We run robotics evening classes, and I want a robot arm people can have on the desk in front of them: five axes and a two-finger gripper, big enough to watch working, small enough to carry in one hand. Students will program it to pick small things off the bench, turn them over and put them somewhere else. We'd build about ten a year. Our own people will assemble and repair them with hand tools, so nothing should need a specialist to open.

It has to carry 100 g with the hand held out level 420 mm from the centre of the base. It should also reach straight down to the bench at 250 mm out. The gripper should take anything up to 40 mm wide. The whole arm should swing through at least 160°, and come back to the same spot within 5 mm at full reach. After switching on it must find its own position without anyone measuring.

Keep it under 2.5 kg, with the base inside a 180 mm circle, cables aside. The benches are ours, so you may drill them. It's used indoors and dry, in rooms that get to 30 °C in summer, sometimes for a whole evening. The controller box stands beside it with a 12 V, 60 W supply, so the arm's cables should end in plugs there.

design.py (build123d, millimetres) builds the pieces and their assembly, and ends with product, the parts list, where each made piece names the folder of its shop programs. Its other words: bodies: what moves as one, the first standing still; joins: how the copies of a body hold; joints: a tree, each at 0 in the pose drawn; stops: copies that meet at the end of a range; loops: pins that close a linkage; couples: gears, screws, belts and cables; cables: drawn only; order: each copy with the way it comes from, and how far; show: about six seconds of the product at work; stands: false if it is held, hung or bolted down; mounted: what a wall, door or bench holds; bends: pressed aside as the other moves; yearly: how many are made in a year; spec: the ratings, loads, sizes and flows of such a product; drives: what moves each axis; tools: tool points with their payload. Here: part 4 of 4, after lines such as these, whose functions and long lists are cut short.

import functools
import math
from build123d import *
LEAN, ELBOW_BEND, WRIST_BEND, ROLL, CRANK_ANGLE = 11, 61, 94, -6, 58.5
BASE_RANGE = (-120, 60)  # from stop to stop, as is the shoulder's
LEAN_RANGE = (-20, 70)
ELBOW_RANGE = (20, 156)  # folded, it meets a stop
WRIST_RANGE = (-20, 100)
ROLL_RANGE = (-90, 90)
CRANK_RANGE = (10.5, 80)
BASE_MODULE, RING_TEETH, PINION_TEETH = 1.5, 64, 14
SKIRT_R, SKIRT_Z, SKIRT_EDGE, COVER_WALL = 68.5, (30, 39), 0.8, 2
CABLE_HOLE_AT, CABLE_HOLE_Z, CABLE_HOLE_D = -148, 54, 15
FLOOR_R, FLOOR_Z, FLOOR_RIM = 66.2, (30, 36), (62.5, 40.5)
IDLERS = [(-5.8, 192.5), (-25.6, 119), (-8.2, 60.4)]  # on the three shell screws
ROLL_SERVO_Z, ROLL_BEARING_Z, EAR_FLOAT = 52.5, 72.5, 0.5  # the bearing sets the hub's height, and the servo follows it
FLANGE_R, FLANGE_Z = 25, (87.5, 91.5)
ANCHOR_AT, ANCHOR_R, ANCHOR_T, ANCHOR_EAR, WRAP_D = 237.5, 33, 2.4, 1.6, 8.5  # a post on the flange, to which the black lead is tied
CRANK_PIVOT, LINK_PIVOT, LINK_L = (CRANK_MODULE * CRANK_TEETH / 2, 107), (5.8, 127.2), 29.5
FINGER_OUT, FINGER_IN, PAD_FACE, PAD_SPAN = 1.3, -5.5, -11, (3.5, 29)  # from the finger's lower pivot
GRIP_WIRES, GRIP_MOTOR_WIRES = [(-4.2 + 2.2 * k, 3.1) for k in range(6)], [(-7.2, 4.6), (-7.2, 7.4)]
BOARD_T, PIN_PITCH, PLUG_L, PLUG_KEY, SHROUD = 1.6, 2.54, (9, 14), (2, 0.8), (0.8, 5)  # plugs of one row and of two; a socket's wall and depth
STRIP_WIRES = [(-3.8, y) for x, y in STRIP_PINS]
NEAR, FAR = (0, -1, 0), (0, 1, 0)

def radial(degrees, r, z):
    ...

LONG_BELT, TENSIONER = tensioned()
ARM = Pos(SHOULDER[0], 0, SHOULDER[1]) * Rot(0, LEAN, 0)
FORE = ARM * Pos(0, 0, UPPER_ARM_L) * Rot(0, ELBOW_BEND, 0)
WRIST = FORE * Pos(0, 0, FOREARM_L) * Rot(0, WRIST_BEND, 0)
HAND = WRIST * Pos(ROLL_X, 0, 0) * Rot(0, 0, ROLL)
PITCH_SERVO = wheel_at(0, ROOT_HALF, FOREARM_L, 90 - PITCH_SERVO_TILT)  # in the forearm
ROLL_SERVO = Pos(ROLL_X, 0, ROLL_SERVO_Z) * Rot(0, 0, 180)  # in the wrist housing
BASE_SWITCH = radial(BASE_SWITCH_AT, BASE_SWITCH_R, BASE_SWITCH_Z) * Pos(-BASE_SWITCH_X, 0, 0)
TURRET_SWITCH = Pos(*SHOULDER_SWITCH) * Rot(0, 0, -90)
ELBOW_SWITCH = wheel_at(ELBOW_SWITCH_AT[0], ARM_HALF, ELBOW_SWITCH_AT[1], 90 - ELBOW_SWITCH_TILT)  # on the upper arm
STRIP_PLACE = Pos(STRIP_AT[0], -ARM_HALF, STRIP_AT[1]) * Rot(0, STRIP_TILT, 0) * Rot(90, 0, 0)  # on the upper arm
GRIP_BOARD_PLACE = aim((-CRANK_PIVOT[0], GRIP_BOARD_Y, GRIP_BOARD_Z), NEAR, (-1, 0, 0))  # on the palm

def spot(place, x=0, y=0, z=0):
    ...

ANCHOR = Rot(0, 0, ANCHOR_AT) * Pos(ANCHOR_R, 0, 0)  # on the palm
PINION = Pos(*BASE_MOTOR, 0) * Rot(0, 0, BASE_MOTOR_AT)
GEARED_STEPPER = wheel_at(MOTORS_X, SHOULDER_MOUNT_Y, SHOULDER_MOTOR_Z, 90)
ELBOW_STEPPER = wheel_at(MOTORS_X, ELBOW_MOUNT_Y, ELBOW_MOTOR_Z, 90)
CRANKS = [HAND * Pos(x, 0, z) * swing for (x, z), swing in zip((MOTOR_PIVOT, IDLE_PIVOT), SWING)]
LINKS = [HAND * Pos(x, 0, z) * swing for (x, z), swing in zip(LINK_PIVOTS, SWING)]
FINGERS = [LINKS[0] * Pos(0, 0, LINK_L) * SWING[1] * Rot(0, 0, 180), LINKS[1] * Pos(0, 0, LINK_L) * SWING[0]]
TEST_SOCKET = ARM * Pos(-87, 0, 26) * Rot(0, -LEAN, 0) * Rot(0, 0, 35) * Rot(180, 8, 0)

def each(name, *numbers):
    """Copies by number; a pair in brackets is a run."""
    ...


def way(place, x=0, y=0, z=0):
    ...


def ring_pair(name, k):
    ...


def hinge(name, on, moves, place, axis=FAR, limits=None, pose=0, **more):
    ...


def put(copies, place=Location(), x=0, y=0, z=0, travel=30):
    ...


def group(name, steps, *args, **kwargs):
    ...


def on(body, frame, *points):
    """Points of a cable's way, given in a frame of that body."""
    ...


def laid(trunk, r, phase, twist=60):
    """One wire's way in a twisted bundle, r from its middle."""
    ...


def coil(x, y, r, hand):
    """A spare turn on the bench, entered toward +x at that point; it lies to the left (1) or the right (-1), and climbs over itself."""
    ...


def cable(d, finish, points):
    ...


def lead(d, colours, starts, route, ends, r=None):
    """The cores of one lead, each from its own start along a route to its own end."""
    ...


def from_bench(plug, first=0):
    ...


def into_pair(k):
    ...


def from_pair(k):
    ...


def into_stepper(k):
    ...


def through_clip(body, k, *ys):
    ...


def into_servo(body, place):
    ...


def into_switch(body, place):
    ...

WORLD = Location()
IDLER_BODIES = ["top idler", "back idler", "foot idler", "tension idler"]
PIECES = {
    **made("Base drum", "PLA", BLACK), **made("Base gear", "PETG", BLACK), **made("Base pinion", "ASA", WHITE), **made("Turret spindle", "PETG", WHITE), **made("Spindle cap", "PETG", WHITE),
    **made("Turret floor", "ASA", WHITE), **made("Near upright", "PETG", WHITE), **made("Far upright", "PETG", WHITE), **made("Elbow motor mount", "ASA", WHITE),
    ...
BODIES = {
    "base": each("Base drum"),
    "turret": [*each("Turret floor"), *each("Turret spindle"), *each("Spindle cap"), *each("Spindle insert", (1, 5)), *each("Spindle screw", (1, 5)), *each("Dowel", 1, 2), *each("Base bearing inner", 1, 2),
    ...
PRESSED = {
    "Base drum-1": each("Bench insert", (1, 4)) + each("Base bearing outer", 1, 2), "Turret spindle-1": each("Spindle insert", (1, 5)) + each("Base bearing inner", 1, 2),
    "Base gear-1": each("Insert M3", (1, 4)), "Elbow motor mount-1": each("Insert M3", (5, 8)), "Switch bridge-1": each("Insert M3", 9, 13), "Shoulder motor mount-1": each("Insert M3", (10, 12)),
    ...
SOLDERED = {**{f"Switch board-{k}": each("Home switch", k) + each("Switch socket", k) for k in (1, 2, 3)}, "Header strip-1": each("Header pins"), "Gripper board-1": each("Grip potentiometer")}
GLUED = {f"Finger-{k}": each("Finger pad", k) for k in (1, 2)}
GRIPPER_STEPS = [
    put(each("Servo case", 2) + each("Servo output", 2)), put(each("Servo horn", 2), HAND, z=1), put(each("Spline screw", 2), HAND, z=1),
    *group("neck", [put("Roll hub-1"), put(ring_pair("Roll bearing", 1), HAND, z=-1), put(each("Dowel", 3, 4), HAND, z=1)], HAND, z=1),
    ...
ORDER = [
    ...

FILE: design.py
    put("Near forearm-1", y=-1), put(each("Servo case") + each("Servo output"), y=1, travel=40),
    put(each("Forearm screw", 1, 2) + each("Long forearm screw", 1, 2), y=-1, travel=45), put(each("Washer M3", (1, 4)), y=1), put(each("Lock nut M3", (1, 4)), y=1), put("Servo horn-1", y=1), put("Spline screw-1", y=1),
    put("Bearing spacer-1", y=-1),
    *group("near shell", [put("Near arm shell-1"), put(ring_pair("Elbow bearing", 1), y=1), put("Tension nut-1", y=1), put("Tension screw-1", ARM, x=-1),
                          *group("header strip", [put("Header strip-1"), put(["Header bar-1", "Header pins-1"], y=-1)], y=-1), put("Strip screw-1", y=-1)], y=-1),
    put(each("Shell screw", (1, 3)), y=-1, travel=45), put(each("Lock nut M4", (1, 3)), y=1),
    put("Disc spacer-1", y=-1), put("Elbow disc-1", y=-1), put("Elbow screw-1", y=-1, travel=55), put("Disc spacer-2", y=1), put("Elbow disc-2", y=1), put("Lock nut M8-1", y=1),
    *group("far wrist shell", [put("Far wrist shell-1"), put(each("Insert M3", 21, 22), y=1), put("Insert M3-23", y=-1), put("Wrist stud-1", y=-1)], y=1, travel=60), put(each("Horn screw", (1, 4)), y=1),
    *group("gripper", GRIPPER_STEPS, y=-1, travel=70),
    *group("near wrist shell", [put("Near wrist shell-1"), put(ring_pair("Bearing 688", 1), y=-1)], y=-1),
    put(each("Cap screw M3x40", 1, 2), y=-1, travel=45), put("Lock nut M3-5", y=-1),
    put(each("Cable clamp", 1, 2), y=1), put(each("Board screw", 5, 6), y=1), put("Test socket-1", z=-1), {"put": ["Cable tie-1"], "in_place": "tied"}, {"put": ["Palm cable tie-1"], "in_place": "tied"},
    put(each("Servo lead socket", 1, 2) + each("Gripper lead socket"), y=1), put(each("Servo lead plug", 1, 2) + each("Gripper lead plug"), ARM, z=1, travel=6),
    put(each("Driver plug", (1, 3)) + each("Shoulder switch plug") + each("Controller plug") + each("Base switch plug"), z=1),
]

# Slack: each bundle from the bench has a spare turn, and the black one a bow beside the elbow, from which it feeds the wrist; nothing holds it between its clamp and the palm.
TURRET_TRUNK = (on("base", WORLD, (-268, -47, 5)) + coil(-235, -47, 32, -1) + on("base", WORLD, (-228, -46, 18), (-170, -47, 22)) + on("turret", WORLD, (-113, -48, 37), (-80, -47, 47))
                + on("turret", radial(CABLE_HOLE_AT, SKIRT_R, CABLE_HOLE_Z), (0, 0, -2)) + on("turret", WORLD, (-48.5, -22, 52.5)) + through_clip("turret", 2, 4, -4))
ARM_TRUNK = (on("base", WORLD, (-272, 0, 5)) + coil(-250, 0, 32, 1) + on("base", WORLD, (-243, 1, 18), (-205, 2, 18), (-170, 3, 38)) + on("turret", WORLD, (-130, 5, 97), (-95, 8, 146))
             + on("upper arm", ARM, (-77, 10, 20), (-53, 11, 62), (-43, 20, 96)))
BLACK_TRUNK = (through_clip("upper arm", 1, 4, -4) + on("upper arm", ARM, (-32, 30, 209), (-43, 46, 235)) + on("forearm", FORE, (-45, 62, -25), (-49, 64, 5), (-40, 48, 37), (-29, 28, 59), (-24.5, 18, 76), (-26.5, 14.5, 94))
               + on("wrist", WRIST, (-19, 8.5, -20), (-31, -1, -2), (-32, -12, 33), (-30.5, -19, 62)) + on("palm", HAND * ANCHOR, (0, 0, FLANGE_Z[0] - 3), (0, 0, FLANGE_Z[1] + 1)))
LOWER_CLIP = through_clip("upper arm", 0, 4, -4)
TEST_TAIL = on("upper arm", ARM, (-78, -1, 35), (-65, 0, 46), (-55.5, 2, 67), (-51, 9, 94), (-41, 20.5, 115))
HEADER_LOOP = on("upper arm", ARM, (-50, 15, 118), (-52, 4, 132), (-69, -3, 137.5), (-83, -9, 140), (-84, -15, 147), (-68, -19, 153.5), (-48, -20.5, 156), (-27, -21, 157.5))
HEADER_ENDS = [on("upper arm", ARM * STRIP_PLACE, (x - 5, 0.8 * y + 1.5, 4.5), (x - 1.5, y, 4), (x, y, BOARD_T)) for x, y in STRIP_WIRES]
WIRE = {name: f"{colour} plastic" for name, colour in dict(red="#b8283a", blue="#3d4f8a", black="#1b1b1d", grey="#8d8a88", white="#e4e0dc", brown="#5e4034").items()}
MOTOR_CORES, SERVO_CORES, SWITCH_CORES, GRIPPER_CORES = "red blue grey black", "brown red white", "red black grey", "red black white blue blue grey"

# Supply: the controller stands beside the arm, with its fuses and the latching stop button; the cables end at its plugs, of which only the three motors' are alike.
#   12 V 5 A   5 A fuse; three stepper drivers of 2 A, each with a four-core lead of 0.34 mm2. Moving or at rest, they are set to 0.65 A (base) and 0.75 A (shoulder, elbow),
#              which gives the rated torques and keeps the motors cool enough for their ASA seats. For the peak torques the controller raises them to 1.3 A (base),
#              1.1 A (shoulder) and 1.2 A (elbow), for 2 s in any minute at most
#   6 V 6 A    from the arm plug: pitch and roll servo (2.6 A at stall), each behind a 3 A fuse on three cores of 0.34 mm2; gripper board (0.4 A) and test socket behind a 0.5 A fuse
#   5 V 0.5 A  0.5 A fuse; three home switch boards and the header; the gripper board makes its own 5 V
# The stop button's relay cuts the 12 V and 6 V rails. Fallen off, also in a power cut, it shorts the windings of the shoulder and elbow motor, which then slow the arm as it sinks.
# Inputs: base and shoulder switch by their own plugs; elbow switch and grip potentiometer by the arm plug. The servos hold their own position.
# The gripper board's H-bridge feeds the N20 motor. The header on the upper arm brings out five spare ways; the hanging socket taps the gripper's six wires for testing.
CABLES = [
    cable(9, "clear", TURRET_TRUNK), cable(9.5, "clear", ARM_TRUNK), *[cable(WRAP_D, "#26262a rubber", trunk) for trunk in (TEST_TAIL + LOWER_CLIP, BLACK_TRUNK)],  # spiral wrap
    # base, shoulder and elbow motor
    *lead(1.3, MOTOR_CORES, from_bench(0), laid(TURRET_TRUNK, 2.4, 60) + on("turret", WORLD, (-46, 16, 47), (-41, 36, 45), (-20, 47, 45), (10, 49, 48), (31, 44, 58), (37, 38, 63.5)), into_stepper(0)),
    *lead(1.3, MOTOR_CORES, from_bench(1), laid(TURRET_TRUNK, 2.4, 240) + on("turret", WORLD, (-47, 7, 55), (-47, 4, 64), (-46, -15, 68), (-43, -33, 64), (-38.5, -44, 59)), into_stepper(1)),
    *lead(1.3, MOTOR_CORES, from_bench(2), laid(TURRET_TRUNK, 2.4, 150) + on("turret", WORLD, (-51, 7, 56), (-50, 2, 69), (-45, -22, 86), (-39, -40, 99)), into_stepper(2)),
    # base, shoulder and elbow switch
    *lead(1.6, SWITCH_CORES, from_bench(5), on("base", WORLD, (-235, -136, 2.2), (-150, -108, 2.2), (-78, -85, 6.5), (-50, -78, 12.5), (-35, -74.5, 18)), into_switch("base", BASE_SWITCH), 1.2),
    *lead(1.3, SWITCH_CORES, from_bench(3), laid(TURRET_TRUNK, 2.6, 330) + on("turret", WORLD, (-43, 6, 58), (-48, 1, 95), (-44, 10, 130), (-41, 14, 146), (-38, 22, 151), (-33, 28.5, 148)), into_switch("turret", TURRET_SWITCH)),
    *lead(1.1, "red blue grey", from_bench(4), laid(ARM_TRUNK, 2.8, 0) + on("upper arm", ARM, (-33, 25.5, 110), (-23, 27, 125), (-17, 24, 138)), into_switch("upper arm", ARM * ELBOW_SWITCH)),
    # pitch servo, roll servo and gripper: from the bench to their sockets on the upper arm, and on from their plugs
    *[core for k, (d, colours) in enumerate(((1.3, SERVO_CORES), (1.3, SERVO_CORES), (1.1, GRIPPER_CORES)))
      for core in lead(d, colours, from_bench(4, 3 + 3 * k), laid(ARM_TRUNK, 2.7, 70 + 72 * k) + laid(LOWER_CLIP, 2, 120 * k), into_pair(k), 0.7 * d + 0.2 * k)],
    *lead(1.3, SERVO_CORES, from_pair(0), laid(BLACK_TRUNK, 2.2, 0)[:9] + on("forearm", FORE, (-27, 10, 87), (-22, 3, 95), (-13, 1, 102.5), (-3, 0.5, 106.5), (4, -0.5, 104), (3.2, -6, 98.8)), into_servo("forearm", FORE * PITCH_SERVO)),
    *lead(1.3, SERVO_CORES, from_pair(1), laid(BLACK_TRUNK, 2.2, 100)[:12] + on("wrist", WRIST, (-32, -4, 19), (-26, 0, 29)), into_servo("wrist", WRIST * ROLL_SERVO)),
    *lead(1.1, GRIPPER_CORES, from_pair(2), laid(BLACK_TRUNK, 1.4, 230), [on("palm", HAND * GRIP_BOARD_PLACE, (0.7 * x + 1, y + 2.5, 7), (x, y, 4.5), (x, y, BOARD_T)) for x, y in GRIP_WIRES], 1.2),
    # from the gripper board to its motor
    cable(1.5, WIRE["red"], on("palm", HAND * GRIP_BOARD_PLACE, (*GRIP_MOTOR_WIRES[0], BOARD_T), (*GRIP_MOTOR_WIRES[0], 4))
          + on("palm", HAND, (-10, -25.5, 93.5), (-21, -22.6, 93), (-32, -12, 94), (-39.5, -2, 87.5), (-42, 8, 89), (-35, 18, 94), (-25, 26, 95.5), (-17.5, 30, 100), (-16, 27.5, 107))),
    cable(1.5, WIRE["black"], on("palm", HAND * GRIP_BOARD_PLACE, (*GRIP_MOTOR_WIRES[1], BOARD_T), (*GRIP_MOTOR_WIRES[1], 4))
          + on("palm", HAND, (-10, -25.5, 95.5), (-21, -24.5, 95), (-29, -18, 91), (-35, -11, 86), (-41.5, -2, 82.5), (-46, 7, 86), (-38, 17, 90), (-24, 27, 93), (-11, 31, 99), (-8, 27.5, 107))),
    # header, whose grey core runs apart for a stretch, and test socket
    *lead(1, "white red brown black", from_bench(4, 15), laid(ARM_TRUNK, 2.7, 295) + HEADER_LOOP, HEADER_ENDS, 1),
    *lead(1, "grey", from_bench(4, 19), laid(ARM_TRUNK, 1, 295) + on("upper arm", ARM, (-48, 16, 122), (-51, 5, 139), (-66, -2, 144.5), (-79, -10, 145)) + HEADER_LOOP[5:], HEADER_ENDS[4:], 0.1),
    cable(3.2, WIRE["black"], on("upper arm", TEST_SOCKET, (0, 0, 0), (1, 0, -4)) + TEST_TAIL + LOWER_CLIP),  # six cores, spliced into the gripper's lead at the clamp, drawn as one
    # shrink sleeves
    *[cable(3.8, WIRE["white"], HEADER_LOOP[k:k + 2]) for k in (1, 5)], *[cable(1.9, WIRE["black"], end[:2]) for end in HEADER_ENDS],
    cable(4.6, WIRE["white"], on("palm", HAND * ANCHOR, (0, 0, FLANGE_Z[1] + 1), (-1.5, 0, FLANGE_Z[1] + 5))),
]

product = {
    "name": "Printed desktop robot arm with gripper",
    "yearly": 10,
    "pieces": PIECES,
    "bodies": BODIES,
    "joins": [[copy, host, how] for how, hosts in (("press", PRESSED), ("solder", SOLDERED), ("glue", GLUED), ("snap", {"Shoulder shaft-1": each("Shaft clip", 1, 2)}), ("tie", {"Palm-1": each("Palm cable tie")}))
              for host, copies in hosts.items() for copy in copies],
    # The home switches are pressed at the top of the base's and the elbow's range, and at the bottom of the shoulder's; they trip before the stops meet.
    # The boards on the drum and the upper arm swivel on their one screw, which sets where they trip.
    # The controller keeps elbow and wrist from folding the gripper into the upper arm.
    "joints": [
        hinge("base", "base", "turret", Pos(0, 0, FLOOR_Z[0]), (0, 0, 1), BASE_RANGE),
        hinge("shoulder", "turret", "upper arm", ARM, FAR, LEAN_RANGE, LEAN),
        hinge("elbow", "upper arm", "forearm", FORE, FAR, ELBOW_RANGE, ELBOW_BEND),
        hinge("wrist pitch", "forearm", "wrist", WRIST, FAR, WRIST_RANGE, WRIST_BEND),
        hinge("wrist roll", "wrist", "palm", HAND * Pos(0, 0, ROLL_BEARING_Z), (0, 0, 1), ROLL_RANGE, ROLL),
        hinge("grip", "palm", "drive crank", CRANKS[0], NEAR, CRANK_RANGE, CRANK_ANGLE),
        hinge("idle crank", "palm", "idle crank", CRANKS[1]),
        hinge("drive link", "palm", "drive link", LINKS[0]),
        hinge("idle link", "palm", "idle link", LINKS[1]),
        hinge("drive finger", "drive crank", "drive finger", CRANKS[0] * Pos(0, 0, LINK_L)),
        hinge("idle finger", "idle crank", "idle finger", CRANKS[1] * Pos(0, 0, LINK_L)),
        hinge("base rotor", "turret", "base rotor", PINION * Pos(0, 0, FLOOR_Z[1]), (0, 0, 1)),
        hinge("shoulder rotor", "turret", "shoulder rotor", GEARED_STEPPER, (0, 0, 1)),
        hinge("elbow rotor", "turret", "elbow rotor", ELBOW_STEPPER, (0, 0, 1)),
        hinge("double pulley", "upper arm", "double pulley", ARM),
        *[hinge(body, "upper arm", body, ARM * Pos(x, 0, z)) for body, (x, z) in zip(IDLER_BODIES, (*IDLERS, TENSIONER))],
    ],
    "stops": [*[{"joint": "base", "at": end, "between": ["Turret spindle-1", "Base drum-1"]} for end in BASE_RANGE],
              *[{"joint": "shoulder", "at": end - LEAN, "between": ["Arm foot-1", "Near upright-1"]} for end in LEAN_RANGE],
              {"joint": "elbow", "at": ELBOW_RANGE[1] - ELBOW_BEND, "between": ["Far forearm-1", "Far arm shell-1"]}],
    "loops": [{"between": [f"{hand} link", f"{hand} finger"], "at": spot(place), "axis": way(HAND, y=1)} for hand, place in zip(("drive", "idle"), FINGERS)],
    "couples": [
        {"follows": "base rotor", "drive": "base", "ratio": -RING_TEETH / PINION_TEETH, "between": ["Base pinion-1", "Base gear-1"]},
        {"follows": "shoulder rotor", "drive": "shoulder", "between": ["Shoulder motor pulley-1", "Shoulder pulley-1"], "belt": "Shoulder belt-1"},
        # The double pulley rides on the upper arm here; the elbow motor also turns 3.5 times the shoulder's angle
        {"follows": "double pulley", "drive": "elbow", "between": ["Double pulley-1", "Far forearm-1"], "belt": "Elbow belt-1"},
        {"follows": "elbow rotor", "drive": "double pulley", "between": ["Elbow motor pulley-1", "Double pulley-1"], "belt": "Elbow motor belt-1"},
        *[{"follows": body, "drive": "elbow", "between": [f"Idler bearing outer-{2 * k + 1}", "Far forearm-1"], "belt": "Elbow belt-1", "crossed": k in (0, 2)} for k, body in enumerate(IDLER_BODIES)],
        {"follows": "idle crank", "drive": "grip", "ratio": 1, "between": ["Idle crank-1", "Drive crank-1"]},
    ],
    "bends": [["Home switch lever-1", "Large washer-10"], ["Home switch lever-2", "Arm foot-1"], ["Home switch lever-3", "Cap screw M3x12-5"]],  # the levers are hinged in their cases
    # The shoulder belt has 8 teeth in mesh, which bear 280 N: the peak torque asks 186 N, and the motor stalls at 205 N.
    # No drive has a brake: without power the arm sinks until it meets the bench, or the shoulder's or the elbow's stop.
    "drives": [
        {"joint": "base", "by": ["Stepper caps-1", "Stepper shaft-1"], "rated": 0.55, "peak": 1.1, "speed": 45},
        {"joint": "shoulder", "by": ["Geared stepper case-1", "Geared stepper shaft-1"], "rated": 2.3, "peak": 4, "speed": 30},
        {"joint": "elbow", "by": ["Stepper caps-2", "Stepper shaft-2"], "rated": 0.85, "peak": 1.5, "speed": 45, "with": "shoulder"},
        {"joint": "wrist pitch", "by": ["Servo case-1", "Servo output-1"], "rated": 0.65, "peak": 1.9, "speed": 60},
        {"joint": "wrist roll", "by": ["Servo case-2", "Servo output-2"], "rated": 0.65, "peak": 1.9, "speed": 90},
        {"joint": "grip", "by": ["Grip motor-1", "Grip motor shaft-1"], "rated": 0.1, "peak": 0.24, "speed": 60},
    ],
    "tools": [{"on": "Finger pad-1", "at": spot(FINGERS[0], PAD_FACE, 0, sum(PAD_SPAN) / 2), "payload_kg": 0.1}],
    "cables": CABLES,
    "order": ORDER,
    "show": [
        {"move": {"base": -50, "shoulder": 46, "elbow": 44, "wrist pitch": -76, "grip": 15}, "seconds": 1.6},
        {"move": {"grip": -35}, "seconds": 0.7},
        {"move": {"base": -10, "shoulder": 0, "elbow": 10, "wrist pitch": -45, "wrist roll": 70}, "seconds": 1.3},
        {"move": {"base": 45, "shoulder": 46, "elbow": 44, "wrist pitch": -76}, "seconds": 1.3},
        {"move": {"grip": 15}, "seconds": 0.6},
        {"move": {"base": 0, "shoulder": 0, "elbow": 0, "wrist pitch": 0, "wrist roll": 0, "grip": 0}, "seconds": 1.3},
    ],
    "stands": False,  # it stands free when folded, but the level arm would tip it: it is screwed to the bench for work
    "mounted": ["Base drum-1"],
    "spec": {"grams": 2200, "volts": 12, "watts": 60},
}
